We build small assembly machines' motion units and sell them through automation dealers, who ask for a compact electric linear slide with its motor on board.
It will feed, press and place small parts on indoor machine beds.

1. Travel: 300 mm, level, on a bed or a wall. Never upright.
2. Payload: 15 kg, its centre up to 610 mm along or 61 mm across from the table's middle. Static moments: 103 N m in pitch and yaw, 144 N m in roll.
3. Thrust 229 N; speed 538 mm/s.
4. Repeat within 0.02 mm, for 10,000 km.
5. Fit a bay 550 mm long, socket included, with 100 mm beyond for the plug. Width at most 60 mm; mass at most 3.5 kg. Table face 60 mm above the bed.
6. Bed: M5 screws from below in two rows 45 mm apart, 50, 125, 225, 325 and 425 mm from the end away from the cable. 5 mm pins on the centreline at 300 and 400 mm, or 300 and 25 mm. Side fence 26.7 mm from the centreline, 5 mm high, running from 50 to 425 mm.
7. Tool plates: four M5 on 52 x 42 mm, two 3 mm pins 42 mm apart across the middle.
8. Our cabinet controller: 24 V, 48 W (3 A peak), two-phase stepper output of 2.5 A a phase; 5 V for position feedback, read as A, B and index in RS-422 pairs. One cable, 12-pole M16 plug.
9. Dealers' clip-in sensors on both sides: groove mouth 3.8 mm, inside 5.8 mm.
10. Dust and dropped screws, 5 to 40 °C. Greased in place from either side.
11. It must survive running into either end at full speed.
12. 1,500 a year, at a works cost below €300.

We are a precision machining and grinding shop. Our fitters have no time to align axes by indicator, and new tooling must pay back within two years.

---

**Thrust and speed on 48 watts**

At 229 N, 48 W could move the table at no more than 48 / 229 = 0.21 m/s. So full thrust belongs to slow pressing and 538 mm/s to free travel. I size the drive for each separately.

The payload at 610 mm makes 150 N x 0.61 m = 92 N m in pitch, close to the static limit of 103 N m. The guide therefore has to be long as well as strong.

A 42 mm stepper that suits the controller runs at about 0.48 N m and holds 0.59. On a belt pulley of 20 mm diameter, 0.48 N m pulls 48 N, so a belt would need a gearbox. A ball screw does it directly. With 10 mm lead and 90% efficiency the thrust is 2π x 0.48 x 0.9 / 0.010 = 271 N, and 334 N at stall. A lead of 20 mm would halve that to 136 N. A lead of 5 mm would need 6,460 rpm where 10 mm needs 3,230. I take a rolled 12 x 10 screw of class C7, since a ground one would spend the cost aim on accuracy that nobody asks for.

**A motor with no room for a coupling**

A motor folded alongside makes the body about 54 + 42 = 96 mm wide, against 60. In line, the usual chain after the screw's bearings is a nut and spacer of 12 mm, a coupling of 26, a motor of 48, encoder and cap of 13 and a socket of 9. It ends near 570 mm, past the bay. A motor 34 mm long holds only about 0.3 N m, or 170 N at stall.

So the coupling goes. The hollow rotor sits on the screw's 8 mm journal, and the stator on a 38 mm spigot of the bearing block. The slide ends at 520.5 mm, or 529.5 over the socket. A 2 mm key carries 0.59 N m / 4 mm = 148 N on 10 x 0.8 mm, or 18 MPa.

The price is the air gap: (26.2 − 26.05) / 2 = 0.075 mm. A wider gap costs torque. The spigot and bearing seat are therefore cut in one set-up, within 0.02 mm of each other. With every fit at its worst I estimate 0.073 mm of eccentricity, so this needs proving first.

An angular contact pair, 8 x 22 x 7, takes the thrust at the motor end. A 6 x 12 x 4 bearing supports the rotor's tail, and a 626 floats at the idle end.

**A guide inside the bed**

Two bought 9 mm rails beside the nut need 24 + 2 x 20 = 64 mm of width. One 15 mm rail under the nut uses 7.5 + 24 + 24 = 55.5 mm of the 60 mm height, which leaves too little for a table with M5 threads.

Instead, hardened 100Cr6 raceways are pressed into the bed, and the carriage runs between them on two rows of 4.762 mm balls, 31 mm apart. Each row has 19 loaded balls. Gothic-arch tracks touch each ball at 45 degrees, so two rows carry every moment. In roll, a ball takes 144 / 0.031 / 19 / cos 45° = 346 N. I estimate 2,000 MPa of contact pressure, where 4,200 would dent the track.

The bed is a 6063-T6 extrusion. In steel, its roughly 620 mm² over 442 mm would add 1.4 kg and break the mass limit. The raceways' tracks are ground after pressing, from the mounting face and side datum, so the press fit can't disturb them.

The carriage is an investment casting in 16MnCr5, case-hardened and ground. One piece holds the tracks, the nut and the tool pads, which saves joints and their alignment.

**Alignment without an indicator**

Each end block sits on two 3 mm dowels, 30 mm apart. The holes in the bed are held within 0.05 mm from the same datums as the tracks. Those in the blocks are reamed with the bearing seat. The fitter only tightens screws.

**Closing a slot that the table passes through**

Bellows folded to a tenth of the travel need 30 mm at each end, which makes about 590 mm. A steel strip needs no length. It is 31 mm wide and covers a slot of 21.8 mm between the side walls, held on magnetic tapes.

Inside the table the strip rises 7.3 mm over two acetal deflectors, and two shoes press it down again. At 0.1 mm thick and a 25 mm radius it bends to 200,000 x 0.1 / (2 x 25) = 400 MPa. Twice the thickness would double that.

The side walls also carry the sensor grooves. Clip-in sensors answer only to a magnet, so a neodymium block of 8 x 8 x 3 mm is glued under the table's edge on each side, 2 mm from the groove's mouth. Seen from the groove's floor, its two faces fill 1.11 and 0.60 steradians, which gives 1,170 mT x (1.11 − 0.60) / 4π = 47 mT. The steel above it draws off a part, but even half is ample for sensors that switch at about 3 mT. Rubber wipers sweep the raceways.

**Hitting the ends**

Table, payload and rotating parts act as about 21 kg, so full speed brings ½ x 21 x 0.538² = 3.0 J. The stops stand 320 mm apart. Rubber saddles over the screw should stop the table in 4.6 mm, by estimate. The next contact comes at 5.6 mm at the idle end and 6 mm at the motor end, where the bearing block is recessed for the cover's nose.

The axis finds home against the motor-end bumper, so it needs no limit switch.

**One board, no moving cable**

A magnet on the screw's end faces a sensor on a board behind the motor. It gives 2,000 counts a turn, or 0.005 mm a count. The same board joins the motor's four leads to the M16 socket. The leads run through a duct in the housing, and nothing travels with the table.

Copper loss is 2 x 2.5² x 0.9 = 11 W, which leaves through the stator's front ring into the block. The air in the housing may reach 85 °C, so the angle sensor and the RS-422 line driver are both rated for 125 °C. The motor's JST XH plug is rated for 85 °C, its own heating included, so a hotter-rated type has to replace it.

**Shapes that 1,500 a year can pay for**

Bed, side walls, idle block and motor housing come from extruded profiles, so machining is left for functional faces. The bearing block is milled from 6061-T6 because its spigot and lug point opposite ways. Table cover, rear cap, ball-return parts, deflectors and shoes are moulded with simple parting lines. Clamps and wiper plates are cut flat. Screw, bearings, balls, motor set, socket and fasteners are bought.

**Building and greasing it**

1. Press in the raceways, grind the tracks and wash the bed.
2. Load the carriage with the screw, its nut and the balls, and slide it in from a dummy rail. The balls have no cage, so the fixture is essential.
3. Fit the bearing block, pair, retainer, spacer, rotor, lock nut and tail bearing, then the idle block and the walls. The walls come in from the side, so the sensors' magnets are glued under the table after them.
4. Glue in the magnet's hub, then slide the stator over the rotor along four tie rods. Fit the board and plug in the leads before the housing closes.
5. Lay the strip under its clamps, fit the table cover, then tighten the motor-end clamp with the strip under 4 N.

Notches in the cover's skirts bare a grease nipple on each side. Either one feeds the nut and the guide.

**Against the brief**

- Travel: met, 300 mm, with 2.5 mm and 17.5 mm to the stops. There is no brake and the screw runs back under load, so upright use stays excluded.
- Payload and static moments: ball loads are within limits by calculation; the whole slide is to be tested. On a wall, the 92 N m act in yaw, also limited to 103. The place to watch is the bed, where only 0.8 mm is left between the M5 holes and the raceway seats. The stress there has to be worked out.
- Thrust: met by calculation at low speed. 271 N less about 12 N of drag leaves 259 N; the motor's torque with this air gap is to be tested.
- Speed: to be tested. I expect about 75 N at 538 mm/s, and 3 m/s² with full payload takes 21 x 3 + 12 = 75 N. Nothing is spare, so a weaker motor means gentler starts.
- Repeatability: to be tested; one count is 0.005 mm. The encoder can't see the nut's axial play, so the screw's order has to limit it.
- Life: to be tested. The guide is estimated at 11,900 km; screw, nut and strip need a run.
- Length 529.5 mm, width 54 mm, table height 60 mm, mass 3.05 kg: met, against 550, 60, 60 and 3.5.
- Plug room: met; the socket ends 20.5 mm inside the bay, so the plug keeps its 100 mm.
- Bed, fence, tool plate and sensor groove sizes: met, with M5 rows 45 mm apart, side datum at 26.7, table threads on 52 x 42, groove 3.8 and 5.8. The sensors' switching: to be tested. The table's magnets are strong enough by calculation, but the sensors must also switch cleanly so near the strip's magnetic tapes. The magnets' field crosses the groove, so a sensor that reads along it may drop out right opposite a magnet's middle; if one does, the magnets have to be magnetised along the travel instead.
- Controller, supply and plug: matched on paper; current, and the socket's pin pattern against the cable, to be tested.
- Dust and temperature: to be tested. The cover has a low mouth at each end for the strip, and the sensors' magnets can gather steel chips outside the walls. The mouth stands 3.9 mm above the strip, so a small screw can get in; a brush has to close it. From 20 to 40 °C the aluminium bed widens about 0.009 mm more than the steel in it, and the preload is only 0.002, so the balls' fit when warm has to be worked out.
- Greasing from either side: met.
- End impact: to be tested; only about 1 mm is spare at the idle end.
- Volume: 1,500 a year suits the profiles and moulds; tooling payback is not costed.
- Works cost: not costed. Before release, quotes have to settle it against €300, and the tooling against two years' sales. The rolled screw, extrusions, mouldings and missing coupling serve it.
- Fitting without an indicator: guide and screw need none, as the raceways are ground in the bed and dowels place the end blocks. Limits for the carriage's nut seat and the idle block's bearing seat still have to be set to show the screw's alignment. The motor's air gap, with 0.002 mm to spare at the worst, is to be tested.

design.py (build123d, millimetres) builds the pieces and their assembly, and ends with product, the parts list, where each made piece names the folder of its shop programs. Its other words: bodies: what moves as one, the first standing still; joins: how the copies of a body hold; joints: a tree, each at 0 in the pose drawn; stops: copies that meet at the end of a range; couples: gears, screws, belts and cables; cables: drawn only; order: each copy with the way it comes from, and how far; show: about six seconds of the product at work; stands: false if it is held, hung or bolted down; mounted: what a wall, door or bench holds; bends: pressed aside as the other moves; carries: the load of its use; yearly: how many are made in a year; spec: the ratings, loads, sizes and flows of such a product; drives: what moves each axis; tools: tool points with their payload; unit: two parts of one bought reducer or screw; tolerances: datums, sizes and fits that matter, by piece. Part 1 of 2:

FILE: design.py
"""Ball screw slider with embedded guideway: 54 mm body, 300 mm stroke, 10 mm lead, closed-loop stepper in line.

X runs from the idle end to the motor, and the mounting face is Z = 0.
"""
import math

from build123d import *


# ---- The axis
STROKE, LEAD = 300, 10
LENGTH = STROKE + 220.5
WIDTH, AXIS_Z, TABLE_Z = 54, 27.5, 60
TABLE_X = 270  # where the table stands
FAR_LIMIT, HOME_LIMIT = 11.5, STROKE + 147.5  # the table's ends at the hard stops
HOME = STROKE + 87
LEAD_IN, DRAFT = 0.4, 1
PITCH = {2: 0.4, 2.5: 0.45, 3: 0.5, 4: 0.7, 5: 0.8, 6: 1}
CLEAR = {2: 2.4, 2.5: 2.9, 3: 3.4, 4: 4.5}
COUNTERBORE = {3: 6.2, 4: 7.5}
SUNK_HEAD = 2.24  # ISO 10642: head over thread diameter
PRESS, SLIP = -0.02, 0.02  # reamed dowel holes

# ---- Base
BASE_X, BASE_L, BASE_H = 9, STROKE + 142, 21.5
BASE_END = BASE_X + BASE_L
CHANNEL_Y, FLOOR_Z = 16.5, 7.5
RIB_Y, RIB_Z = (15.7, 16.9), (20.4, 23)  # backs the side wall's foot
FLANK_DEPTH, FLANK_Z, BASE_BEVEL = 0.6, (5, 16), 1
RELIEF_Y, RELIEF_H = 13, 1
DATUM_Y = 26.7
MOUNT_X = [x - BASE_X for x in (50, *range(125, STROKE + 126, 100))]
MOUNT_Y, MOUNT_D, MOUNT_TAP = 22.5, 4.4, 13
LOCATE_X, LOCATE_D, LOCATE_DEPTH = (400 - BASE_X, 300 - BASE_X), 5, 6
SLOT_X, SLOT_L = LOCATE_X[1] - (STROKE - 25), 7
END_SCREWS = [(s * 22, z) for s in (-1, 1) for z in (5.5, 16.3)]
END_TAP, END_GRIP = 10, 4.5
# The end blocks' dowels set the screw's axis from the mounting face and the side datum, from which the tracks are ground too.
END_DOWELS, END_DOWEL_D, END_DOWEL_IN, DOWEL_ZONE = [(-15, 4.25), (15, 4.25)], 3, 6, 0.05

# ---- Guide
# Each track is a gothic arch of two arcs of 0.51 D, which touch the ball at 45 degrees; balls picked by size give 0.002 of preload.
# The rated 144 N m in roll put 350 N on a ball, and the 103 N m in pitch or yaw 320 N: 2,000 MPa, where 4,200 would dent the track.
# The payload at 610 mm puts 275 N on the end balls. As if all bore that, ISO 14728-1 (C = 36 kN) gives 11,900 km, for a rating of 10,000.
BALL_D, BALL_Y, BALL_Z, RETURN_Y, TRACK_L = 4.762, 15.5, 12, 7.3, 90.5  # 3/16 inch balls
ARCH_R, CONTACT_ANGLE = 0.51 * BALL_D, 45
ARCH_SHIFT = (ARCH_R - BALL_D / 2) * math.sin(math.radians(CONTACT_ANGLE))  # of each arc's centre from the ball's, across and up
ROOT_D, ROOT_DEPTH = 1.587, 2.5  # relief in the arch's root
# How much wider a track is, by the distance from its end. The carriage's are crowned, so that a ball takes up its load by degrees.
ENTRY, CROWN = 0.3, 0.01
TRACK_ENDS, RACE_ENDS = [(0, ENTRY), (0.8, CROWN), (4, 0)], [(0, ENTRY), (2, 0)]
RETURN_D = 5.1
TURN_Y, TURN_R = (BALL_Y + RETURN_Y) / 2, (BALL_Y - RETURN_Y) / 2
ROW_BALLS, BALL_PITCH, TURN_ANGLES = 19, 4.85, (-37, 37)
# The raceways are pressed in first, and then ground in the base. The press puts 75 MPa on the seat and 100 in the wall; 6063-T6 bears 170.
# The seats' height is broached to JS7 and gauged, and the raceways' is ground to js6.
RACE_Y, RACE_T, RACE_H, RACE_TIGHT, RACE_L, SEAT_LEAD = 16.3, 2.9, 6.4, 0.02, BASE_L - 1, 0.3

# ---- Side walls, magnetic tape and dust strip
WALL_Y, WALL_T, WALL_FOOT, WALL_TOP, WALL_L = 16.4, 1.8, 1.1, 48, BASE_L - 0.6
HEAD_Y, HEAD_Z, HEAD_BACK, LIP_Y, LIP_Z = 19.5, 38.6, 13.6, 10.9, 45.6
SENSOR_Z, SENSOR_MOUTH, SENSOR_H, SENSOR_Y = 43.2, 3.8, 5.8, (15, 18.2)
WALL_SCREW = BASE_L / 2 - 6
MID_X = BASE_X + BASE_L / 2
TAPE_Y, TAPE_W, TAPE_T = 13.5, 3, 0.8
STRIP_W, STRIP_T, STRIP_L, STRIP_SET = 31, 0.1, BASE_L - 4, 2  # slots at the motor end set its slack
WAVE_Z, WAVE_X, WAVE_R, FOOT_R = 55.3, 20, 25, 40  # the strip's path through the table, with its radii at the crest and at the foot
WAVE_ANGLE = math.acos(1 - (WAVE_Z - WALL_TOP) / (WAVE_R + FOOT_R + STRIP_T))
WAVE_FOOT = WAVE_X + (WAVE_R + FOOT_R + STRIP_T) * math.sin(WAVE_ANGLE)
CLAMP_L, CLAMP_T, CLAMP_Y, CLAMP_R = 8, 0.76, 8, 1

# ---- End blocks
BLOCK_Z = AXIS_Z - WIDTH / 2  # blocks and housings stand clear of the mounting face
EDGE_R = 1
LUG_ROUND, LUG_SLOPE, LUG_WAIST, LUG_NECK, LUG_R = 12, 38, 33, 10.6, 8
IDLE_LUG, DRIVE_LUG = 16, 17
WALL_TAP, CLAMP_TAP = 5.5, 6.5
IDLE_BORE, IDLE_D, IDLE_W, IDLE_SEAT, IDLE_RELIEF = 6, 19, 6, 7.5, (13, 11.5)  # bearing 626
IDLE_BEARING_X = BASE_X + IDLE_LUG - 0.5 - IDLE_W
BLOCK_T, SPIGOT_D, SPIGOT_H, SEAT_ZONE = 12, 38, 2, 0.02
FIXED_BORE, FIXED_D, FIXED_W, FIXED_X, PASSAGE_D = 8, 22, 7, BASE_END - 3.5, 15  # bearings 708
# A bumper of 90 Shore A gives 1 mm at 430 N. The loaded table at full speed brings 3 J; with the motor still pushing, it stops in 4.6 mm
# with 2 kN. Nothing else meets until 5.6 mm at the idle end and 6 mm at the motor end.
BUMPER_Z, BUMPER_SPAN, BUMPER_INSET, SADDLE_R, BUMPER_R = 42.5, (34, 47), 0.7, 10.2, 1.5
STEM_Y, STEM_D, STEM_TIGHT, STEM_L, STEM_DEPTH = (-5, 5), 4, 0.5, 5, 7  # the holes leave the squeezed stems room to lengthen
RECESS_W, RECESS_Z, RECESS_DEPTH = 48, 48.2, 2.5  # takes the nose of the table's cover in an overrun
GATE_L, POCKET_R = 4.5, 2.5  # the sensor groove runs on into the idle block, where the sensors' nuts go in
RETAINER_D, RETAINER_T, RETAINER_BORE, RETAINER_NOSE, RETAINER_PCD, RETAINER_TAP = 34, 2.5, 17, 1, 27, 6.5
NEST_D, NEST_DEPTH = 34.5, 3  # the retainer lies sunk in the spigot
SPACER_D, SPACER_L = 12, 9
LOCK_AF, LOCK_L, LOCK_PITCH = 14, 7, 1

# ---- Motor housing and rear cap
HOUSING_X, HOUSING_WALL, CAP_H = BASE_END + BLOCK_T, 5, 10
HOUSING_L = LENGTH - CAP_H - HOUSING_X
ROOM_BEVEL, DUCT_W, DUCT_WALL, DUCT_R = 5, 28, 2, 1  # a duct above for the motor's leads, and one below for a screw
HOUSING_SCREWS, HOUSING_TAP = [(-22.3, 22.3), (22.3, 22.3), (0, -23.1)], 6.5
CLOCK_PINS, CLOCK_D, CLOCK_IN, CLOCK_PLAY = [(-24.5, 8), (24.5, 8)], 2.5, 4, 0.2
ACCESS_X, ACCESS_Z, PLUG_D, PLUG_L = HOUSING_L / 2, -3, 6, 4
CAP_T, CAP_SEAT, CAP_WALL, CAP_ROOT, WELL_D = 2, 2.5, 1.1, 0.7, 6.2
CAP_LIP, LIP_W, LIP_T, CAP_PLAY = 2.5, 1.3, 2.5, 0.3

# ---- Motor: its stator sits on the bearing block's spigot, and its rotor on the screw's journal
MOTOR_X, MOTOR_W, MOTOR_L, MOTOR_BEVEL, MOTOR_Y = HOUSING_X, 42.3, 44.5, 4.5, 15.5  # NEMA 17 frame and holes
STACK_X, STACK_L, STATOR_BORE, CORNER_DEPTH, CORNER_R = 6.5, 29, 26.2, 5, 5
AIR_GAP = 0.075
ROTOR_D, ROTOR_L, CUP_D, CUP_DEPTH = STATOR_BORE - 2 * AIR_GAP, 27, 21, 1.5  # the lock nut lies in the cup
ROTOR_X = FIXED_X + 2 * FIXED_W + SPACER_L
KEY_W, KEY_L, KEY_SHAFT, KEY_HUB = 2, 12, 1.2, 1  # DIN 6885 A, with the keyways' depths
KEY_X = ROTOR_X + (ROTOR_L - CUP_DEPTH) / 2
TAIL_D, TAIL_W = 12, 4  # bearing MR126
ROD_L, ROD_IN, TIE_TAP = 50, 5.5, 8.5

# ---- Ball screw
SCREW_D, NUT_D, NUT_L, NUT_FLAT = 12, 24, 36, 11
JOURNAL_D, CLIP_GROOVE, CLIP_T = 6, 4, 0.7

# ---- Carriage
CARRIAGE_L, BODY_Y, BODY_Z, NECK_Y, SHOULDER_Z, SLOPE = 64, 15.5, 8, 9.7, 32.6, 30
RUNNER_Y, RUNNER_TOP, HIP_Z, CRADLE_R = 14.7, 19.8, 23.5, 13.4  # the runner carries the tracks, and passes under the end blocks' lugs
ROOT_R, STEP_ROOT, PAD_ROOT = 1, 0.76, 0.5
NECK_Z = SHOULDER_Z + (BODY_Y - NECK_Y) / math.tan(math.radians(SLOPE))
DECK_Y, DECK_Z, RAIL_Z, TROUGH_Y, TROUGH_Z, STEP_Z, STEP_R = 24.8, 48.6, 57.5, 17.2, 54.8, 51.6, 3.3
PAD_L, LOAD_X, LOAD_Y, PIN_D, PIN_DEPTH = 12, 26, 21, 3, 6
COVER_X = LOAD_X / 2
GREASE_X, GREASE_Z = 7.5, 52
GREASE_D, NIPPLE_TAP, STOPPER_D, STOPPER_TAP = 2, 5.2, 2, 5
TRIP_W, TRIP_T, TRIP_GAP = 8, 3, 2  # magnets under the deck's edges, for the clip-in sensors
GROOVE_W, GROOVE_D, RELIEF_D, BAY_D, BAY_IN = 2, 26, 25, 20, 0.4  # in the nut's seat
RING_D, RING_PITCH, RING_TAP, RING_CORE = 26, 1, 10.5, 12  # behind the tap's lead the thread is full for 8, and the ring takes 7.5
RING_L, RING_THREAD, RING_BORE, RING_NOSE, RING_PCD, RING_PIN = 13.5, 7, 14, 23.5, 19.5, (2.5, 3)
CAP_SCREWS, CAP_TAP, CAP_HOLE, COLLAR_D = [(-12.5, 17), (12.5, 17)], 5.5, 2.2, 3.8
PEGS, PEG_D, PEG_L, PEG_PLAY = [(-2.4, 11), (2.4, 11)], 2, 1.5, 0.15
RETURN_L, RETURN_W, GUIDE_R, GUIDE_H, TONGUE_D, TONGUE_L = 7.6, 32, 3.3, 6, 4.2, 4.6
WIPER_T, WIPER_SET, BACKING_T = 1, 0.8, 1.21  # collars keep its squeeze at a fifth
WIPER_LIP, WIPER_LAND, WIPER_ROOT, WIPER_TIGHT = 1.8, 0.3, (1.7, 2), 0.15  # the lip's height, edge, radii at the root, and squeeze
DEFLECTOR_W, DEFLECTOR_SCREWS, DEFLECTOR_SEAT, DEFLECTOR_TAP = 28, [(24.5, -5), (24.5, 5)], 54.2, 4.5
SHOE_W, SHOE_L, SHOE_X, SHOE_Z = 3.4, 32.6, 41.2, 52  # it bears on the wave's slope, 1 above the flat strip
SHOE_AXIS = WALL_TOP + STRIP_T + FOOT_R - math.sqrt((FOOT_R - SHOE_W / 2) ** 2 - (WAVE_FOOT - SHOE_X) ** 2)
EAR_Y, EAR_W, EAR_T, BOSS_D, BOSS_TOP, BOSS_HOLE = 19.5, 5.4, 1.5, 4.8, 57.8, (1.7, 5.6)

# ---- Table cover
COVER_L, COVER_W, COVER_TOP, SKIRT_T, ROOF_T = 116, 52.5, 59.5, 1.15, 2
CREASE_X, CREASE_STEP, CREASE_Y, FACET_X = 43, 0.6, 23, 35
NOSE_Y, NOSE_Z, MOUTH_W, MOUTH_Z = 19.5, 54.5, 33, 52
NOTCH_L, NOTCH_Z, NOTCH_CORNER = 21.5, 55.2, 1  # in each skirt: bares the deck's edge and the grease nipple

# ---- Encoder and wiring
HUB_D, HUB_L, HUB_STEM_D, HUB_STEM_L, MAGNET_D, MAGNET_T = 8, 4.5, 3, 7, 6, 2.5
POST_AF, POST_L = 5.5, 12
BOARD_W, BOARD_T, BOARD_BEVEL, BOARD_HOLE, BOARD_NOTCH = 42, 1.6, 5, 3.2, 5.5
MOTOR_END = MOTOR_X + MOTOR_L
BOARD_X = MOTOR_END - CORNER_DEPTH + POST_L
XH_AT, XH_PITCH, XH_SIZE = (9.2, 0), 2.5, (12.4, 2.3, 9.2, 6.1)  # JST XH, side entry at the board's upper edge: width, back and front from its pins, height
PLUG_IN, PLUG_OUT, PLUG_GRIP = 6, 2, 0.04
OUTLET_Y, OUTLET_D, OUTLET_L, OUTLET_FLAT, OUTLET_THREAD, OUTLET_PLAY = -11, 18, 11, 8.4, 5, 0.2
OUTLET_FLANGE, OUTLET_NUT = (21, 1.5), 2.5
CARRIER_D, CARRIER_L, CARRIER_PLAY, OUTLET_ROW, OUTLET_PITCH = 12, 12.5, 0.6, 2, 2  # the outlet's contacts
CARRIER_KEYWAY = (2.4, 1.2, 5.5)  # for the nose in the cable's plug: width, depth, length
WIRE_D = 1.2
LEAD_X, LEAD_NOTCH, LEAD_PITCH, LEAD_BEND = 5, (3, 8, 1.3), 1.4, 3 * WIRE_D  # the motor's leads leave the top of its front ring

ALONG = Rot(0, 90, 0)  # turns a piece's Z to +X
LOW = (Align.CENTER, Align.CENTER, Align.MIN)
HIGH = (Align.CENTER, Align.CENTER, Align.MAX)


def square(half, z=0):
    return [(-half, z - half), (half, z - half), (half, z + half), (-half, z + half)]


def both_sides(half):
    """A whole outline from its right half, listed from bottom to top."""
    return [*half, *[(-y, z) for y, z in reversed(half)]]


def bevelled(width, bevel):
    h = width / 2
    return both_sides([(h - bevel, -h), (h, bevel - h), (h, h - bevel), (h - bevel, h)])


def across(x, way=1):
    """The plane of an end face that looks along way; its coordinates are y and z, mirrored in y where it looks back."""
    return Plane((x, 0, 0), x_dir=(0, way, 0), z_dir=(way, 0, 0))


def flank(y):
    """The plane of a side face; its coordinates are x and z, mirrored in x on the +y side."""
    side = math.copysign(1, y)
    return Plane((0, y, 0), x_dir=(-side, 0, 0), z_dir=(0, side, 0))


def turned(points):
    """A solid of revolution about Z from (radius, z) points."""
    with BuildPart() as p:
        with BuildSketch(Plane.XZ):
            Polygon(*points, align=None)
        revolve(axis=Axis.Z)
    return p.part


def bore(*steps, lead_in=0.0):
    """A hole that goes down from Z = 0 in steps of (diameter, depth)."""
    points, z = [(0, 0)], 0
    for d, depth in steps:
        points += [(d / 2 + lead_in, 0), (d / 2, -lead_in)] if lead_in and not z else [(d / 2, z)]
        z = -depth
        points.append((d / 2, z))
    return turned([*points, (0, z)])


def core_depth(m, depth):
    return depth + 3 * PITCH[m]


def tapped(m, depth):
    """A blind thread, with its core hole three pitches deeper."""
    return bore((m, depth), (m - PITCH[m], core_depth(m, depth)))


def sunk(m, below, depth):
    """A countersunk clearance hole whose head lies so far below the face."""
    head, r = SUNK_HEAD * m / 2, CLEAR[m] / 2
    return turned([(0, 1), (head, 1), (head, -below), (r, r - head - below), (r, -depth), (0, -depth)])


def cut(tool, plane, points):
    with Locations(plane), Locations(*points):
        add(tool, mode=Mode.SUBTRACT)


def track_profile(radius, length, ends):
    """(radius, place) points along a track, which widens toward both ends."""
    return [*[(radius + wider, at - length / 2) for at, wider in ends], *[(radius + wider, length / 2 - at) for at, wider in reversed(ends)]]


def groove(y, side, length, ends):
    """The room in the track on that side of a ball row: the gothic arch's two flanks, and the relief in its root."""
    half = length / 2
    with BuildPart(mode=Mode.PRIVATE) as flank_room:
        with Locations(Plane.YZ), Locations((-side * ARCH_SHIFT, -ARCH_SHIFT)):
            add(turned([(0, -half), *track_profile(ARCH_R, length, ends), (0, half)]))
        split(bisect_by=Plane.XY)
    with BuildPart() as p, Locations((0, y, BALL_Z)):
        add(flank_room.part)
        add(flank_room.part.mirror(Plane.XY))
        with Locations(Plane.YZ), Locations((side * (ROOT_DEPTH - ROOT_D / 2), 0)):
            Cylinder(ROOT_D / 2, length)
    return p.part


# ======== Body
def base_outline(stock=0.0):
    """The base's section; stock is left under its feet and in the raceway seats."""
    w, b, (z0, z1), back = WIDTH / 2, BASE_BEVEL, FLANK_Z, RACE_Y + RACE_T - stock
    (inner, outer), (low, top), seat = RIB_Y, RIB_Z, RACE_H / 2 - stock
    mouth, throat = RACE_H / 2 + SEAT_LEAD, CHANNEL_Y + SEAT_LEAD + stock
    return both_sides([
        (RELIEF_Y, RELIEF_H), (RELIEF_Y + RELIEF_H + stock, -stock), (w - b - stock, -stock), (w, b), (w, z0), (w - FLANK_DEPTH, z0 + FLANK_DEPTH),
        (w - FLANK_DEPTH, z1 - FLANK_DEPTH), (w, z1), (w, BASE_H - b), (w - b, BASE_H), (outer, BASE_H), (outer, top), (inner, top), (inner, low + CHANNEL_Y - inner),
        (CHANNEL_Y, low), (CHANNEL_Y, BALL_Z + mouth), (throat, BALL_Z + seat), (back, BALL_Z + seat), (back, BALL_Z - seat), (throat, BALL_Z - seat),
        (CHANNEL_Y, BALL_Z - mouth), (CHANNEL_Y, FLOOR_Z)])


def make_base():
    under = Plane((0, 0, 0), x_dir=(1, 0, 0), z_dir=(0, 0, -1))
    with BuildPart() as p:
        with BuildSketch(Plane.YZ):
            Polygon(*base_outline(), align=None)
        extrude(amount=BASE_L)
        with Locations((BASE_L / 2, -DATUM_Y - 1, 0)):  # side datum
            Box(BASE_L, 2, FLANK_Z[0] + FLANK_DEPTH, align=LOW, mode=Mode.SUBTRACT)
        cut(bore((5, MOUNT_TAP), (MOUNT_D, BASE_H)), under, [(x, s * MOUNT_Y) for x in MOUNT_X for s in (-1, 1)])
        cut(bore((LOCATE_D, LOCATE_DEPTH), (LOCATE_D - 0.2, LOCATE_DEPTH + 0.6)), under, [(x, 0) for x in LOCATE_X])
        with BuildSketch(), Locations((SLOT_X, 0)):
            SlotOverall(SLOT_L, LOCATE_D)
        extrude(amount=LOCATE_DEPTH, mode=Mode.SUBTRACT)
        for end in (across(0, -1), across(BASE_L)):
            cut(tapped(4, END_TAP), end, END_SCREWS)
            cut(bore((END_DOWEL_D + PRESS, END_DOWEL_IN + 1), lead_in=LEAD_IN), end, END_DOWELS)
    return p.part


def make_raceway():
    with BuildPart() as p:
        with BuildSketch(Plane.YZ), Locations((RACE_Y + RACE_T / 2, BALL_Z)):
            RectangleRounded(RACE_T, RACE_H + RACE_TIGHT, LEAD_IN)
        extrude(amount=RACE_L / 2, both=True)
        add(groove(BALL_Y, 1, RACE_L, RACE_ENDS), mode=Mode.SUBTRACT)
    return p.part


def wall_outline():
    """The side wall's section, with the groove for clip-in sensors outside and the one for the magnetic tape on top."""
    out, (back, front), tape = WALL_Y + WALL_T, SENSOR_Y, TAPE_W / 2 + 0.1
    mouth, room, b, foot, step = SENSOR_MOUTH / 2, SENSOR_H / 2, 0.8, out - WALL_FOOT, RIB_Z[1] + 0.3
    return [
        (WALL_Y, step + foot - WALL_Y), (foot, step), (foot, BASE_H), (out, BASE_H),
        (out, HEAD_Z - (HEAD_Y - out)), (HEAD_Y, HEAD_Z), (HEAD_Y, SENSOR_Z - mouth), (front, SENSOR_Z - mouth),
        (front, SENSOR_Z - room), (back + b, SENSOR_Z - room), (back, SENSOR_Z - room + b), (back, SENSOR_Z + room - b), (back + b, SENSOR_Z + room),
        (front, SENSOR_Z + room), (front, SENSOR_Z + mouth), (HEAD_Y, SENSOR_Z + mouth), (HEAD_Y, WALL_TOP - b), (HEAD_Y - b, WALL_TOP),
        (TAPE_Y + tape, WALL_TOP), (TAPE_Y + tape, WALL_TOP - TAPE_T), (TAPE_Y - tape, WALL_TOP - TAPE_T), (TAPE_Y - tape, WALL_TOP),
        (LIP_Y, WALL_TOP), (LIP_Y, LIP_Z), (HEAD_BACK, LIP_Z), (HEAD_BACK, SENSOR_Z - room), (WALL_Y, SENSOR_Z - room - (WALL_Y - HEAD_BACK))]


def make_side_wall():
    with BuildPart() as p:
        with BuildSketch(Plane.YZ):
            Polygon(*wall_outline(), align=None)
        extrude(amount=WALL_L / 2, both=True)
        cut(bore((CLEAR[3], WALL_T)), flank(WALL_Y + WALL_T), [(s * WALL_SCREW, AXIS_Z) for s in (-1, 1)])
    return p.part


def make_dust_strip():
    """Hardened spring strip, flat when free, and clamped under a pull of 4 N. The table lifts it into a wave that travels with it."""
    at = TABLE_X - MID_X
    with BuildPart() as p:
        with BuildSketch(Plane.XZ):
            with BuildLine():
                for z, radii in ((0, (FOOT_R + STRIP_T, WAVE_R)), (STRIP_T, (FOOT_R, WAVE_R + STRIP_T))):
                    add(wave_line(at, z, *radii))
                for s in (-1, 1):
                    Line((s * STRIP_L / 2, 0), (s * STRIP_L / 2, STRIP_T))
            make_face()
        extrude(amount=STRIP_W / 2, both=True)
        extrude(strip_holes(), STRIP_T, mode=Mode.SUBTRACT)
    return p.part


def strip_holes(slack=0.0):
    with BuildSketch() as s:
        with Locations((-WALL_SCREW, -CLAMP_Y), (-WALL_SCREW, CLAMP_Y)):
            Circle(CLEAR[2.5] / 2)
        with Locations((WALL_SCREW + slack, -CLAMP_Y), (WALL_SCREW + slack, CLAMP_Y)):
            SlotCenterToCenter(STRIP_SET, CLEAR[2.5])
    return s.sketch


def wave_line(at, z, foot_r, crest_r):
    """One face of the dust strip, seen from the side."""
    rise = WAVE_Z - WALL_TOP
    with BuildLine() as line:
        for s in (-1, 1):
            foot = [(at + s * (WAVE_FOOT - foot_r * math.sin(a)), z + foot_r * (1 - math.cos(a))) for a in (0, WAVE_ANGLE / 2, WAVE_ANGLE)]
            crest = [(at + s * (WAVE_X + crest_r * math.sin(a)), z + rise - crest_r * (1 - math.cos(a))) for a in (0, WAVE_ANGLE / 2, WAVE_ANGLE)]
            Line((s * STRIP_L / 2, z), foot[0])
            ThreePointArc(*foot)
            ThreePointArc(*crest)
        Line((at - WAVE_X, z + rise), (at + WAVE_X, z + rise))
    return line.line


def make_strip_clamp():
    with BuildPart() as p:
        with BuildSketch():
            RectangleRounded(CLAMP_L, STRIP_W, CLAMP_R)
            with Locations((0, -CLAMP_Y), (0, CLAMP_Y)):
                Circle(CLEAR[2.5] / 2, mode=Mode.SUBTRACT)
        extrude(amount=CLAMP_T)
    return p.part


# ======== End blocks: X = 0 is the face that meets the base
def lug_outline():
    """The lug that reaches in between the side walls, and carries them and the strip."""
    slope = math.radians(LUG_SLOPE)
    keel = AXIS_Z - LUG_ROUND / math.cos(slope)
    neck_z = LUG_WAIST + (WALL_Y - LUG_NECK) / math.tan(math.radians(SLOPE))
    with BuildSketch() as s:
        Polygon((0, keel), *both_sides([(WALL_Y, keel + WALL_Y * math.tan(slope)), (WALL_Y, LUG_WAIST), (LUG_NECK, neck_z), (LUG_NECK, WALL_TOP)]), align=None)
        fillet(s.vertices().sort_by(Axis.Y)[0], LUG_ROUND)
        fillet(s.vertices().filter_by_position(Axis.Y, neck_z - 1, neck_z + 1), LUG_R)
    return s.sketch


def idle_outline():
    w, b = WIDTH / 2, BASE_BEVEL
    return both_sides([(w - b, BLOCK_Z), (w, BLOCK_Z + b), (w, BASE_H - b), (w - b, BASE_H), (HEAD_Y, BASE_H), (HEAD_Y, WALL_TOP - b), (HEAD_Y - b, WALL_TOP)])


LUG_SCREW = BASE_L / 2 - WALL_SCREW
STEM_HOLES = [(y, BUMPER_Z) for y in STEM_Y]


def lug_holes(way, length, thickness, dowel_depth):
    """What both end blocks have: holes for the base's screws and dowels, the walls, the strip clamp and the bumper."""
    cut(bore((COUNTERBORE[4], thickness - END_GRIP), (CLEAR[4], thickness)), across(-way * thickness, -way), END_SCREWS)
    cut(bore((END_DOWEL_D + SLIP, dowel_depth), lead_in=LEAD_IN), across(0, way), END_DOWELS)
    cut(bore((STEM_D, STEM_DEPTH), lead_in=LEAD_IN), across(way * length, way), STEM_HOLES)
    cut(tapped(2.5, CLAMP_TAP), Plane.XY.offset(WALL_TOP), [(way * LUG_SCREW, s * CLAMP_Y) for s in (-1, 1)])
    for side in (-1, 1):
        cut(tapped(3, WALL_TAP), flank(side * WALL_Y), [(-side * way * LUG_SCREW, AXIS_Z)])


def sensor_gate(side):
    """The notch at the end of a sensor groove; its outer half lies outside the idle block."""
    with BuildSketch() as s, Locations((side * HEAD_Y, SENSOR_Z)):
        RectangleRounded(2 * (HEAD_Y - SENSOR_Y[0]), SENSOR_H, POCKET_R)
    return s.sketch


def nose_recess():
    """Its upper part lies above the bearing block."""
    with BuildSketch() as s, Locations((0, (RECESS_Z + TABLE_Z) / 2)):
        RectangleRounded(RECESS_W, TABLE_Z - RECESS_Z, POCKET_R)
    return s.sketch


def make_idle_block():
    with BuildPart() as p:
        with BuildSketch(Plane.YZ):
            Polygon(*idle_outline(), align=None)
        extrude(amount=-BASE_X)
        extrude(Plane.YZ * lug_outline(), IDLE_LUG, dir=(1, 0, 0))
        cut(bore((IDLE_D + SLIP, IDLE_SEAT), IDLE_RELIEF, lead_in=LEAD_IN), across(IDLE_LUG), [(0, AXIS_Z)])
        for side in (-1, 1):
            extrude(Plane.YZ * sensor_gate(side), GATE_L, dir=(-1, 0, 0), mode=Mode.SUBTRACT)
        lug_holes(1, IDLE_LUG, BASE_X, END_DOWEL_IN - 1)
    return p.part


def retainer_screws():
    r = RETAINER_PCD / 2
    return [(r, 0), (0, r), (-r, 0), (0, -r)]


def spigot():
    r = SPIGOT_D / 2
    return turned([(0, 0), (r, 0), (r, SPIGOT_H - LEAD_IN), (r - LEAD_IN, SPIGOT_H), (0, SPIGOT_H)])


def make_bearing_block():
    top = BLOCK_T + SPIGOT_H
    floor = top - NEST_DEPTH
    with BuildPart() as p:
        with BuildSketch(Plane.YZ), Locations((0, AXIS_Z)):
            RectangleRounded(WIDTH, WIDTH, EDGE_R)
        extrude(amount=BLOCK_T)
        extrude(Plane.YZ * lug_outline(), DRIVE_LUG, dir=(-1, 0, 0))
        with Locations(across(BLOCK_T)), Locations((0, AXIS_Z)):
            add(spigot())
        cut(bore((NEST_D, NEST_DEPTH)), across(top), [(0, AXIS_Z)])
        cut(bore((FIXED_D, BASE_END + floor - FIXED_X), (PASSAGE_D, floor + DRIVE_LUG), lead_in=LEAD_IN), across(floor), [(0, AXIS_Z)])
        cut(tapped(2.5, RETAINER_TAP), across(floor), [(y, AXIS_Z + z) for y, z in retainer_screws()])
        cut(tapped(3, TIE_TAP), across(BLOCK_T), square(MOTOR_Y, AXIS_Z))
        cut(tapped(3, HOUSING_TAP), across(BLOCK_T), [(y, AXIS_Z + z) for y, z in HOUSING_SCREWS])
        cut(bore((CLOCK_D + PRESS, CLOCK_IN + 1), lead_in=0.3), across(BLOCK_T), [(y, AXIS_Z + z) for y, z in CLOCK_PINS])
        extrude(Plane.YZ * nose_recess(), RECESS_DEPTH, dir=(1, 0, 0), mode=Mode.SUBTRACT)
        lug_holes(-1, DRIVE_LUG, BLOCK_T, BLOCK_T)
    return p.part


BUMPER_L = FAR_LIMIT + (COVER_L - CARRIAGE_L) / 2 - BASE_X - IDLE_LUG


def make_bumper():
    """A saddle over the screw that meets the carriage's neck and shoulders; its origin lies between its stems."""
    stem, neck, (low, top) = (STEM_D + STEM_TIGHT) / 2, NECK_Y - BUMPER_INSET, BUMPER_SPAN
    foot = neck + (NECK_Z - low) * math.tan(math.radians(SLOPE))
    with BuildPart() as p:
        with BuildSketch() as s, Locations((0, -BUMPER_Z)):
            Polygon(*both_sides([(foot, low), (neck, NECK_Z), (neck, top)]), align=None)
            with Locations((0, AXIS_Z)):
                Circle(SADDLE_R, mode=Mode.SUBTRACT)
            fillet(s.vertices(), BUMPER_R)
        extrude(amount=BUMPER_L)
        fillet(p.edges().group_by(Axis.Z)[-1], 0.5)
        with Locations(*[(y, 0) for y in STEM_Y]):
            add(turned([(0, -STEM_L), (stem - 0.6, -STEM_L), (stem, 1 - STEM_L), (stem, 0), (0, 0)]))
    return p.part


def make_bearing_retainer():
    r, nose, c = RETAINER_D / 2, FIXED_D / 2 - 0.05, 0.3
    with BuildPart() as p:
        add(turned([(RETAINER_BORE / 2, -RETAINER_NOSE), (nose - c, -RETAINER_NOSE), (nose, c - RETAINER_NOSE), (nose, 0), (r - c, 0), (r, c), (r, RETAINER_T), (RETAINER_BORE / 2, RETAINER_T)]))
        cut(sunk(2.5, 0, RETAINER_T), Plane.XY.offset(RETAINER_T), retainer_screws())
    return p.part


def make_spacer():
    with BuildPart() as p:
        Cylinder(SPACER_D / 2, SPACER_L, align=LOW)
        cut(bore((FIXED_BORE + 0.1, SPACER_L)), Plane.XY.offset(SPACER_L), [(0, 0)])
    return p.part


def make_lock_nut():
    """M8 x 1, with a set screw."""
    corner, flat = LOCK_AF / math.sqrt(3), LOCK_AF / 2 - 0.5
    drop = (corner - flat) * math.tan(math.radians(30))
    with BuildPart() as p:
        with BuildSketch():
            RegularPolygon(LOCK_AF / 2, 6, major_radius=False)
        extrude(amount=LOCK_L)
        add(turned([(0, 0), (flat, 0), (corner, drop), (corner + 1, drop), (corner + 1, LOCK_L - drop), (corner, LOCK_L - drop), (flat, LOCK_L), (0, LOCK_L)]), mode=Mode.INTERSECT)
        cut(bore((FIXED_BORE, LOCK_L)), Plane.XY.offset(LOCK_L), [(0, 0)])
        cut(bore((3, LOCK_AF / 2)), flank(LOCK_AF / 2), [(0, LOCK_L / 2)])
    return p.part


# ======== Motor housing and rear cap
def housing_room():
    """The inside of the motor housing: the stator's room, and the two ducts."""
    with BuildSketch() as s:
        Polygon(*bevelled(WIDTH - 2 * HOUSING_WALL, ROOM_BEVEL), align=None)
        RectangleRounded(DUCT_W, WIDTH - 2 * DUCT_WALL, DUCT_R)
    return s.sketch


def make_motor_housing():
    """X runs along the screw, through the origin."""
    with BuildPart() as p:
        with BuildSketch(Plane.YZ):
            RectangleRounded(WIDTH, WIDTH, EDGE_R)
            add(housing_room(), mode=Mode.SUBTRACT)
            with Locations(*HOUSING_SCREWS[:2]):
                Circle(CLEAR[3] / 2, mode=Mode.SUBTRACT)
        extrude(amount=HOUSING_L)
        cut(bore((CLOCK_D + CLOCK_PLAY, CLOCK_IN + 1), lead_in=0.3), across(0, -1), CLOCK_PINS)
        # A probe reads the stator's temperature through here while the slider is run in.
        cut(bore((PLUG_D, HOUSING_WALL + 1)), flank(-WIDTH / 2), [(ACCESS_X, ACCESS_Z)])
    return p.part


def drafted(d, z0, z1):
    """A round boss or core that is d across at z0 and narrows toward z1."""
    return turned([(0, z0), (d / 2, z0), (d / 2 - abs(z1 - z0) * math.tan(math.radians(DRAFT)), z1), (0, z1)])


CAP_HOLES = [(-z, y) for y, z in HOUSING_SCREWS]


def cap_wells(wall=0.0):
    """The wells for the heads of the housing's screws; the lower one is open to the underside."""
    d, (x, y) = WELL_D + 2 * wall, CAP_HOLES[2]
    with BuildSketch() as s:
        with Locations(*CAP_HOLES[:2]):
            Circle(d / 2)
        with Locations((x + WELL_D / 2, y)):
            SlotCenterToCenter(WELL_D, d)
    return s.sketch


def cap_room():
    """The rear cap's inside."""
    with BuildPart() as p:
        with BuildSketch() as s:
            RectangleRounded(WIDTH - 2 * CAP_T, WIDTH - 2 * CAP_T, 1.5 * CAP_ROOT)
            add(cap_wells(CAP_WALL), mode=Mode.SUBTRACT)
            fillet([v for v in s.vertices() if any(math.dist((v.X, v.Y), at) < WELL_D and max(abs(v.X), abs(v.Y)) > WIDTH / 2 - CAP_T - 0.1 for at in CAP_HOLES)], 1.5 * CAP_ROOT)
        extrude(amount=CAP_H - CAP_T, taper=DRAFT)
        fillet(p.edges().group_by(Axis.Z)[-1], CAP_ROOT)
    return p.part


def make_rear_cap():
    """Z = 0 meets the motor housing; four lips centre it in the ducts."""
    lip_x, lip_y = WIDTH / 2 - DUCT_WALL - CAP_PLAY / 2, (DUCT_W - CAP_PLAY - LIP_W) / 2
    with BuildPart() as p:
        with BuildSketch():
            RectangleRounded(WIDTH, WIDTH, EDGE_R)
        extrude(amount=CAP_H, taper=DRAFT)
        fillet(p.edges().group_by(Axis.Z)[-1], LEAD_IN)
        add(cap_room(), mode=Mode.SUBTRACT)
        with BuildSketch(), GridLocations(2 * lip_x - LIP_T + CAP_T / 2, 2 * lip_y, 2, 2):  # ribs that carry the lips
            RectangleRounded(LIP_T + CAP_T / 2, LIP_W, 0.6)
        extrude(amount=CAP_H - CAP_T / 2, taper=-DRAFT)
        with BuildSketch(), GridLocations(2 * lip_x - LIP_T, 2 * lip_y, 2, 2):
            RectangleRounded(LIP_T, LIP_W, 0.6)
        extrude(amount=-CAP_LIP)
        chamfer(p.edges().group_by(Axis.Z)[0], LEAD_IN)
        extrude(Plane.XY.offset(CAP_SEAT) * cap_wells(), CAP_H, taper=-DRAFT, mode=Mode.SUBTRACT)
        cut(bore((CLEAR[3], CAP_SEAT)), Plane.XY.offset(CAP_SEAT), CAP_HOLES)
        extrude(Pos(0, OUTLET_Y, CAP_H) * outlet_outline(OUTLET_PLAY), CAP_T, dir=(0, 0, -1), mode=Mode.SUBTRACT)
    return p.part


def outlet_outline(play=0.0):
    """The M16 socket's body, with the flat that keeps it from turning."""
    with BuildSketch() as s:
        Circle((OUTLET_D + play) / 2)
        with Locations((OUTLET_FLAT + play / 2 + 1, 0)):
            Rectangle(2, OUTLET_D, mode=Mode.SUBTRACT)
    return s.sketch


def make_magnet_hub():
    """Z = 0 bears on the tail bearing's inner ring, and the stem sits in the screw's end."""
    r, stem, c = HUB_D / 2, (HUB_STEM_D - 2 * SLIP) / 2, 0.3
    with BuildPart() as p:
        add(turned([(0, -HUB_STEM_L), (stem - c, -HUB_STEM_L), (stem, c - HUB_STEM_L), (stem, 0), (r - c, 0), (r, c), (r, HUB_L), (0, HUB_L)]))
        cut(bore((MAGNET_D + 0.1, MAGNET_T)), Plane.XY.offset(HUB_L), [(0, 0)])
    return p.part


def make_encoder_board():
    with BuildPart() as p:
        with BuildSketch():
            Polygon(*bevelled(BOARD_W, BOARD_BEVEL), align=None)
            with Locations(*square(MOTOR_Y)):
                Circle(BOARD_HOLE / 2, mode=Mode.SUBTRACT)
            with Locations((HOUSING_SCREWS[2][1], 0)):  # clears the rear cap's lower well
                Circle(BOARD_NOTCH, mode=Mode.SUBTRACT)
        extrude(amount=BOARD_T)
    return p.part


# ======== Table: X = 0 is its middle
PADS_X = (-LOAD_X, 0, LOAD_X)
LOAD_HOLES = [(s * LOAD_X, t * LOAD_Y) for s in (-1, 1) for t in (-1, 1)]
PIN_HOLES = [(0, -LOAD_Y), (0, LOAD_Y)]
COVER_HOLES = [(s * COVER_X, t * LOAD_Y) for s in (-1, 1) for t in (-1, 1)]
DEFLECTOR_HOLES = [(s * x, y) for s in (-1, 1) for x, y in DEFLECTOR_SCREWS]
RETURN_BORES = [(-RETURN_Y, BALL_Z), (RETURN_Y, BALL_Z)]
# Two bays in the grease groove open into the return bores; their centres, from the screw's axis.
BAY_SHARE = 1 - ((RETURN_D + BAY_D) / 2 - BAY_IN) / math.hypot(RETURN_Y, AXIS_Z - BALL_Z)
BAYS = [(y * BAY_SHARE, (z - AXIS_Z) * BAY_SHARE) for y, z in RETURN_BORES]


def runner_outline(width, corner=0.0):
    """The section of the runner and of what is screwed to its ends; the lugs and the nut ring pass through its cradle."""
    with BuildSketch() as s:
        with Locations((0, (BODY_Z + RUNNER_TOP) / 2)):
            Rectangle(width, RUNNER_TOP - BODY_Z)
        if corner:
            fillet(s.vertices(), corner)
        with Locations((0, AXIS_Z)):
            Circle(CRADLE_R, mode=Mode.SUBTRACT)
    return s.sketch


def carriage_body(stock=0.0):
    """The carriage as it is cast; stock lies on its runner's ends, its pads and the edges of its deck."""
    edge = DECK_Y + stock
    with BuildPart() as p:
        with BuildSketch(Plane.YZ) as s:
            Polygon(*both_sides([
                (RUNNER_Y, BODY_Z), (RUNNER_Y, HIP_Z), (BODY_Y, HIP_Z + BODY_Y - RUNNER_Y), (BODY_Y, SHOULDER_Z), (NECK_Y, NECK_Z), (NECK_Y, DECK_Z),
                (edge, DECK_Z), (edge, RAIL_Z), (TROUGH_Y, RAIL_Z), (TROUGH_Y, TROUGH_Z)]), align=None)
            fillet([v for v in s.vertices() if math.isclose(abs(v.X), NECK_Y) or math.isclose(v.Y, TROUGH_Z)], ROOT_R)
        extrude(amount=CARRIAGE_L / 2, both=True)
        extrude(Plane.YZ * runner_outline(2 * RUNNER_Y), TRACK_L / 2 + stock, both=True)
        fillet([e for e in p.edges() if math.isclose(abs(e.center().X), CARRIAGE_L / 2) and e.center().Z < RUNNER_TOP + 0.1], PAD_ROOT)
        with Locations(*[(x, s * (edge + TROUGH_Y) / 2, RAIL_Z) for x in PADS_X for s in (-1, 1)]):
            Box(PAD_L, edge - TROUGH_Y, TABLE_Z + stock - RAIL_Z, align=LOW)
        fillet([e for e in p.edges().filter_by(Axis.Y) if math.isclose(e.center().Z, RAIL_Z)], PAD_ROOT)
    return p.part


def deflector_seat():
    """Its middle lies at the carriage's end."""
    with BuildSketch() as s:
        RectangleRounded(CARRIAGE_L - 2 * WAVE_X + 2 * STEP_ROOT, 2 * (TROUGH_Y - ROOT_R), STEP_R)
    return s.sketch


def make_carriage():
    half, top, trough = CARRIAGE_L / 2, Plane.XY.offset(TABLE_Z), Plane.XY.offset(TROUGH_Z)
    with BuildPart() as p:
        add(carriage_body())
        with BuildPart(mode=Mode.PRIVATE) as seat:
            extrude(deflector_seat(), RAIL_Z - STEP_Z)
            fillet(seat.edges().group_by(Axis.Z)[0], STEP_ROOT)
        cut(seat.part, Plane.XY.offset(STEP_Z), [(-half, 0), (half, 0)])
        for side in (-1, 1):
            add(groove(side * BALL_Y, -side, TRACK_L, TRACK_ENDS), mode=Mode.SUBTRACT)
        # The ball nut's seat, closed by the nut ring, with a relief for the grinding wheel.
        cut(bore((RING_D, RING_TAP), (RING_D - RING_PITCH, RING_CORE), (NUT_D + SLIP, half + NUT_L / 2), (PASSAGE_D, CARRIAGE_L)), across(half), [(0, AXIS_Z)])
        cut(bore((RING_D, PAD_ROOT)), across(half + PAD_ROOT), [(0, AXIS_Z)])
        cut(bore((RELIEF_D, GROOVE_W)), across(GROOVE_W - NUT_L / 2), [(0, AXIS_Z)])
        for end in (across(-TRACK_L / 2, -1), across(TRACK_L / 2)):
            cut(bore((RETURN_D, TRACK_L / 2), lead_in=ENTRY), end, RETURN_BORES)
            cut(tapped(2, CAP_TAP), end, CAP_SCREWS)
            cut(bore((PEG_D, PEG_L + 0.5)), end, PEGS)
        cut(bore((5, TABLE_Z - DECK_Z)), top, LOAD_HOLES)
        cut(bore((PIN_D, PIN_DEPTH), (PIN_D - 0.2, PIN_DEPTH + 1), lead_in=0.3), top, PIN_HOLES)
        cut(bore((2.5, TABLE_Z - DECK_Z)), top, COVER_HOLES)
        cut(tapped(2, DEFLECTOR_TAP), Plane.XY.offset(STEP_Z), DEFLECTOR_HOLES)
        cut(bore((4, TROUGH_Z - AXIS_Z - NUT_FLAT + 1)), trough, [(-GREASE_X, 0)])
        # Grease way: from both nipples to the middle, down to the nut, and round the nut to the guide's balls.
        with BuildSketch(across(GREASE_X)), Locations((0, AXIS_Z)):
            Circle(GROOVE_D / 2)
            with Locations(*BAYS):
                Circle(BAY_D / 2)
        extrude(amount=GROOVE_W / 2, both=True, mode=Mode.SUBTRACT)
        cut(bore((STOPPER_D, STOPPER_TAP), (STOPPER_D - PITCH[STOPPER_D], TROUGH_Z - AXIS_Z)), trough, [(GREASE_X, 0)])
        for side in (-1, 1):
            cut(bore((4, NIPPLE_TAP), (4 - PITCH[4], core_depth(4, NIPPLE_TAP)), (GREASE_D, DECK_Y)), flank(side * DECK_Y), [(-side * GREASE_X, GREASE_Z)])
    return p.part


def make_nut_ring():
    """M26 x 1, turned by a pin spanner; Z = 0 bears on the ball nut."""
    r, nose, c, start = RING_D / 2, RING_NOSE / 2, 0.7, RING_L - RING_THREAD
    with BuildPart() as p:
        add(turned([(RING_BORE / 2, 0), (nose - 0.3, 0), (nose, 0.3), (nose, start), (r - c, start), (r, start + c), (r, RING_L), (RING_BORE / 2, RING_L)]))
        cut(bore(RING_PIN), Plane.XY.offset(RING_L), [(-RING_PCD / 2, 0), (RING_PCD / 2, 0)])
    return p.part

def ball_turn():
    """The room in which the balls turn round, with the seat of the return guide."""
    r, seat = RETURN_D / 2, GUIDE_H / 2 + 0.1
    with BuildPart() as p:
        with BuildSketch(Plane.XZ):
            with BuildLine():
                Polyline((TURN_R, -r), (GUIDE_R + 0.03, -r), (GUIDE_R + 0.03, -seat), (0, -seat), (0, seat), (GUIDE_R + 0.03, seat), (GUIDE_R + 0.03, r), (TURN_R, r))
                ThreePointArc((TURN_R, r), (TURN_R + r, 0), (TURN_R, -r))
            make_face()
        revolve(axis=Axis.Z)
    return p.part


def return_pocket():
    """Cores out the return cap between its ball turns."""
    with BuildPart() as p:
        with BuildSketch(across(RETURN_L)), Locations((0, PEGS[0][1])):
            RectangleRounded(7, 3.2, 0.6)
        extrude(amount=1.4 - RETURN_L, taper=DRAFT)
    return p.part


def make_return_cap():
    """X = 0 lies on the runner's end."""
    with BuildPart() as p:
        extrude(across(RETURN_L) * runner_outline(RETURN_W, 0.8), RETURN_L, dir=(-1, 0, 0), taper=DRAFT)
        with Locations(across(RETURN_L)):
            with Locations((-BALL_Y, BALL_Z), (BALL_Y, BALL_Z)):  # tongues that lift the balls out of the raceway
                add(drafted(TONGUE_D, 0, -TONGUE_L))
            with Locations(*CAP_SCREWS):
                add(drafted(COLLAR_D, 0, WIPER_SET))
        cut(ball_turn(), Plane.XY.offset(BALL_Z), [(0, -TURN_Y), (0, TURN_Y)])
        add(return_pocket(), mode=Mode.SUBTRACT)
        with Locations(Plane.YZ), Locations(*PEGS):
            add(drafted(PEG_D - PEG_PLAY, 0, -PEG_L))
        cut(bore((CAP_HOLE, RETURN_L + WIPER_SET)), across(RETURN_L + WIPER_SET), CAP_SCREWS)
    return p.part


def make_return_guide():
    """The inner wall of a ball turn: half a pulley."""
    with BuildPart() as p:
        Cylinder(GUIDE_R, GUIDE_H)
        Torus(TURN_R, RETURN_D / 2, mode=Mode.SUBTRACT)
        split(bisect_by=Plane.YZ)
    return p.part


def make_wiper():
    """A flat seal with a thin lip that flares forward in each raceway. The four lips drag with about 2 N."""
    edge, (inner, outer) = BALL_D / 2 + WIPER_TIGHT, WIPER_ROOT
    with BuildPart() as p:
        with Locations((-BALL_Y, BALL_Z), (BALL_Y, BALL_Z)):
            add(turned([(0, 0), (outer, 0), (edge, WIPER_LIP - WIPER_LAND), (edge, WIPER_LIP), (edge - WIPER_LAND, WIPER_LIP), (inner, WIPER_T), (0, WIPER_T)]))
        with Locations((0, BALL_Z, 0)):
            Box(2 * BALL_Y, 2 * BALL_D, WIPER_LIP, align=LOW, mode=Mode.SUBTRACT)
        with BuildSketch():
            add(runner_outline(RETURN_W, 0.8))
            with Locations(*CAP_SCREWS):
                Circle(COLLAR_D / 2 + 0.15, mode=Mode.SUBTRACT)
        extrude(amount=WIPER_T)
    return p.part


def wiper_plate_outline():
    with BuildSketch() as s:
        add(runner_outline(2 * BALL_Y - 0.2, 0.8))
        with Locations(*CAP_SCREWS):
            Circle(CLEAR[2] / 2, mode=Mode.SUBTRACT)
    return s.sketch


def make_wiper_plate():
    with BuildPart() as p:
        extrude(wiper_plate_outline(), BACKING_T)
        cut(sunk(2, 0, BACKING_T), Plane.XY.offset(BACKING_T), CAP_SCREWS)
    return p.part


def make_strip_deflector():
    half = CARRIAGE_L / 2
    with BuildPart() as p:
        with BuildSketch(Plane.XY.offset(STEP_Z)), Locations(((WAVE_X + half) / 2, 0)):
            Rectangle(half - WAVE_X - 0.2, DEFLECTOR_W)
        extrude(amount=WAVE_Z - STEP_Z, taper=DRAFT)
        with Locations((WAVE_X, 0, WAVE_Z - WAVE_R)):
            Cylinder(WAVE_R, 2 * DEFLECTOR_W, rotation=(90, 0, 0), mode=Mode.INTERSECT)
        cut(sunk(2, WAVE_Z - DEFLECTOR_SEAT, WAVE_Z - STEP_Z), Plane.XY.offset(WAVE_Z), DEFLECTOR_SCREWS)
    return p.part


def make_strip_shoe():
    """Leads the strip back down to the magnetic tapes; Z = 0 meets the cover's bosses."""
    r, axis = SHOE_W / 2, SHOE_AXIS - SHOE_Z
    with BuildPart() as p:
        with BuildSketch(Plane.XZ):
            with Locations((0, axis)):
                Circle(r)
            with Locations((0, axis / 2)):
                Rectangle(SHOE_W, -axis)
            split(bisect_by=Plane.XZ)
        extrude(amount=SHOE_L / 2, both=True)
        with BuildSketch():
            SlotCenterToCenter(2 * EAR_Y, EAR_W, rotation=90)
            with Locations((0, -EAR_Y), (0, EAR_Y)):
                Circle(CLEAR[2] / 2, mode=Mode.SUBTRACT)
        extrude(amount=-EAR_T)
    return p.part


def facet(a, b, c, inset):
    """The plane through three corners of the cover, looking outward and moved in by inset."""
    a, b, c = Vector(a), Vector(b), Vector(c)
    normal = (b - a).cross(c - a).normalized()
    return Plane(a, z_dir=normal if normal.Z > 0 else -normal).offset(-inset)


def cover_body(skirt=0.0, roof=0.0):
    """The outer form of the table's cover, or the room inside it."""
    end, side, lean = COVER_L / 2, COVER_W / 2, (COVER_TOP - DECK_Z) * math.tan(math.radians(DRAFT))
    with BuildPart() as p:
        with BuildSketch(Plane.XY.offset(DECK_Z)):
            Polygon(*both_sides([(CREASE_X, -side), (end, -NOSE_Y - 1), (end, NOSE_Y + 1), (CREASE_X, side)]), align=None)
            if skirt:
                offset(amount=-skirt, kind=Kind.INTERSECTION)
        extrude(amount=COVER_TOP - roof - DECK_Z, taper=DRAFT)
        drop = roof - 0.5 if roof else 0
        with BuildSketch(Plane.XZ):
            for s in (-1, 1):
                Polygon((s * (CREASE_X - skirt), TABLE_Z), (s * (CREASE_X - skirt), COVER_TOP - CREASE_STEP - drop), (s * end, NOSE_Z - drop), (s * end, TABLE_Z), align=None)
        extrude(amount=side, both=True, mode=Mode.SUBTRACT)
        for s in (-1, 1):
            for t in (-1, 1):
                corners = (s * FACET_X, t * (side - lean), COVER_TOP), (s * CREASE_X, t * CREASE_Y, COVER_TOP), (s * end, t * NOSE_Y, NOSE_Z - 1)
                split(bisect_by=facet(*corners, skirt * 1.2), keep=Keep.BOTTOM)
    return p.part


def cover_openings():
    """The mouths that let the strip and its clamps in, and the notches in the skirts."""
    with BuildPart() as p:
        with Locations(*[(s * COVER_L / 2, 0, DECK_Z) for s in (-1, 1)]):
            Box(4 * SKIRT_T, MOUTH_W, MOUTH_Z - DECK_Z, align=LOW)
        for side in (-1, 1):
            with BuildSketch(flank(side * DECK_Y)) as s, Locations((0, DECK_Z)):
                Rectangle(NOTCH_L, NOTCH_Z - DECK_Z, align=(Align.CENTER, Align.MIN))
                fillet(s.vertices().group_by(Axis.Y)[-1], NOTCH_CORNER)
            extrude(amount=2 * SKIRT_T)
    return p.part


SHOE_BOSSES = [(s * SHOE_X, t * EAR_Y) for s in (-1, 1) for t in (-1, 1)]


def boss_holes():
    """Pilot holes for the shoes' screws."""
    d, depth = BOSS_HOLE
    with BuildPart() as p, Locations(*[(x, y, SHOE_Z) for x, y in SHOE_BOSSES]):
        Cylinder(d / 2, depth, align=LOW)
    return p.part


def make_table_cover():
    with BuildPart() as p:
        add(cover_body())
        add(cover_body(SKIRT_T, ROOF_T), mode=Mode.SUBTRACT)
        add(cover_openings(), mode=Mode.SUBTRACT)
        with Locations(*[(x, s * (DECK_Y + TROUGH_Y) / 2, RAIL_Z) for x in PADS_X for s in (-1, 1)]):
            Box(PAD_L + 0.8, DECK_Y - TROUGH_Y + 0.3, TABLE_Z - RAIL_Z, align=LOW, mode=Mode.SUBTRACT)
        cut(sunk(2.5, 0, ROOF_T), Plane.XY.offset(COVER_TOP), COVER_HOLES)
        with Locations(*SHOE_BOSSES):
            add(drafted(BOSS_D, BOSS_TOP, SHOE_Z))
        add(boss_holes(), mode=Mode.SUBTRACT)
    return p.part


# ======== Bought parts
KEY = {2: 1.5, 2.5: 2, 3: 2.5, 4: 3}
SMALL_KEY = {2: 1.3, 2.5: 1.5, 3: 2}
SET_KEY = {2: 0.9, 3: 1.5, 4: 2, 6: 3}


def fastener(d, length, head, key, top):
    """A shank with its head, given as (radius, z) points from the shank outward, and a hexagon socket."""
    tip = 0.12 * d
    with BuildPart() as p:
        add(turned([(0, -length), (d / 2 - tip, -length), (d / 2, tip - length), *head, (0, top)]))
        with BuildSketch(Plane.XY.offset(top)):
            RegularPolygon(key / 2, 6, major_radius=False)
        extrude(amount=-0.42 * d, mode=Mode.SUBTRACT)
    return p.part


def cap_screw(d, length):
    r = {2: 3.8, 2.5: 4.5, 3: 5.5, 4: 7}[d] / 2
    return fastener(d, length, [(d / 2, 0), (r, 0), (r, 0.9 * d), (r - 0.08 * d, d)], KEY[d], d)


def button_screw(d, length):
    r, h = 0.95 * d, 0.55 * d
    return fastener(d, length, [(d / 2, 0), (r, 0), (r, 0.15 * h), (0.91 * r, 0.4 * h), (0.7 * r, 0.75 * h), (0.42 * r, h)], SMALL_KEY[d], h)


def sunk_screw(d, length):
    r = SUNK_HEAD * d / 2
    return fastener(d, length, [(d / 2, d / 2 - r), (r, 0)], SMALL_KEY[d], 0)


def tapping_screw(d, length):
    """Pan head with a cross recess."""
    r, h, point = 0.95 * d, 0.83 * d, 0.8 * d
    with BuildPart() as p:
        add(turned([(0, -length), (0.2, -length), (d / 2, point - length), (d / 2, 0), (r, 0), (r, 0.55 * h), (0.67 * r, h), (0, h)]))
        with BuildSketch(Plane.XY.offset(h)):
            Rectangle(d, 0.5)
            Rectangle(0.5, d)
        extrude(amount=-h / 2, mode=Mode.SUBTRACT)
    return p.part


def set_screw(d, length):
    return fastener(d, length, [(d / 2, 0)], SET_KEY[d], 0)


def dowel(d, length):
    c = d / 10
    return turned([(0, 0), (d / 2 - c, 0), (d / 2, c), (d / 2, length - c), (d / 2 - c, length), (0, length)])


def ring(inside, outside, width, c=0.0):
    r = outside / 2
    rim = [(r - c, 0), (r, c), (r, width - c), (r - c, width)] if c else [(r, 0), (r, width)]
    return turned([(inside / 2, 0), *rim, (inside / 2, width)])


def make_guide_ball():
    with BuildPart() as p:
        Sphere(BALL_D / 2)
    return p.part


def make_magnetic_tape():
    with BuildPart() as p:
        Box(WALL_L, TAPE_W, TAPE_T, align=HIGH)
    return p.part


def make_e_clip():
    with BuildPart() as p:
        add(ring(CLIP_GROOVE, 9, CLIP_T))
        with BuildSketch():
            Polygon((0, -1.7), (1.1, -1.7), (5, -2.6), (5, 2.6), (1.1, 1.7), (0, 1.7), align=None)
        extrude(amount=CLIP_T, mode=Mode.SUBTRACT)
    return p.part


LOCK_X = ROTOR_X + ROTOR_L - CUP_DEPTH
TAIL_X = MOTOR_END - TAIL_W
SCREW_THREAD = (LOCK_X - 2, TAIL_X)
SCREW_END = MOTOR_END - 0.3


def make_rotor_key():
    """Z = 0 lies on the floor of the screw's keyway."""
    with BuildPart() as p:
        with BuildSketch():
            SlotOverall(KEY_L, KEY_W)
        extrude(amount=KEY_W)
    return p.part


def make_ball_screw():
    """Rolled 12 x 10, with ends ground to k5 for the idle and tail bearings and h5 for the pair and the rotor; Z is the slider's X."""
    # The rotor's and the tail bearing's seats run true to the pair's within 0.01.
    a, collar, j, end = IDLE_BEARING_X, IDLE_BEARING_X + IDLE_W, JOURNAL_D / 2, SCREW_THREAD[1]
    groove_r, c = CLIP_GROOVE / 2, LEAD_IN
    with BuildPart() as p:
        add(turned([
            (0, a - 3), (j - c, a - 3), (j, a - 3 + c), (j, a - CLIP_T - 0.05), (groove_r, a - CLIP_T - 0.05), (groove_r, a), (j, a), (j, collar), (4.5, collar),
            (4.5, collar + 1.5), (SCREW_D / 2, collar + 3), (SCREW_D / 2, FIXED_X), (FIXED_BORE / 2, FIXED_X), (FIXED_BORE / 2, end - c), (FIXED_BORE / 2 - c, end),
            (j, end), (j, SCREW_END - c), (j - c, SCREW_END), (0, SCREW_END)]))
        cut(make_rotor_key(), Plane((KEY_SHAFT - FIXED_BORE / 2, 0, 0), x_dir=(0, 0, 1), z_dir=(-1, 0, 0)), [(KEY_X, 0)])
        cut(bore((HUB_STEM_D, HUB_STEM_L + 1), lead_in=c), Plane.XY.offset(SCREW_END), [(0, 0)])
    return p.part


def make_ball_nut():
    """Cylindrical, with a flat for the set screw and a grease hole."""
    with BuildPart() as p:
        with Locations(across(-NUT_L / 2)):
            add(ring(SCREW_D + 0.2, NUT_D, NUT_L, 0.5))
        with Locations((-GREASE_X, 0, NUT_FLAT)):
            Box(8, NUT_D, 2, align=LOW, mode=Mode.SUBTRACT)
        cut(bore((2.5, NUT_D / 2)), Plane.XY.offset(NUT_D / 2), [(GREASE_X, 0)])
    return p.part


def make_grease_nipple():
    """Flush type, M4; Z = 0 is its seat."""
    with BuildPart() as p:
        with BuildSketch():
            RegularPolygon(2.5, 6, major_radius=False)
        extrude(amount=2)
        Cylinder(2, 4, align=HIGH)
        add(turned([(0, -4), (0.75, -4), (0.75, 1), (1.8, 2), (0, 2)]), mode=Mode.SUBTRACT)
    return p.part
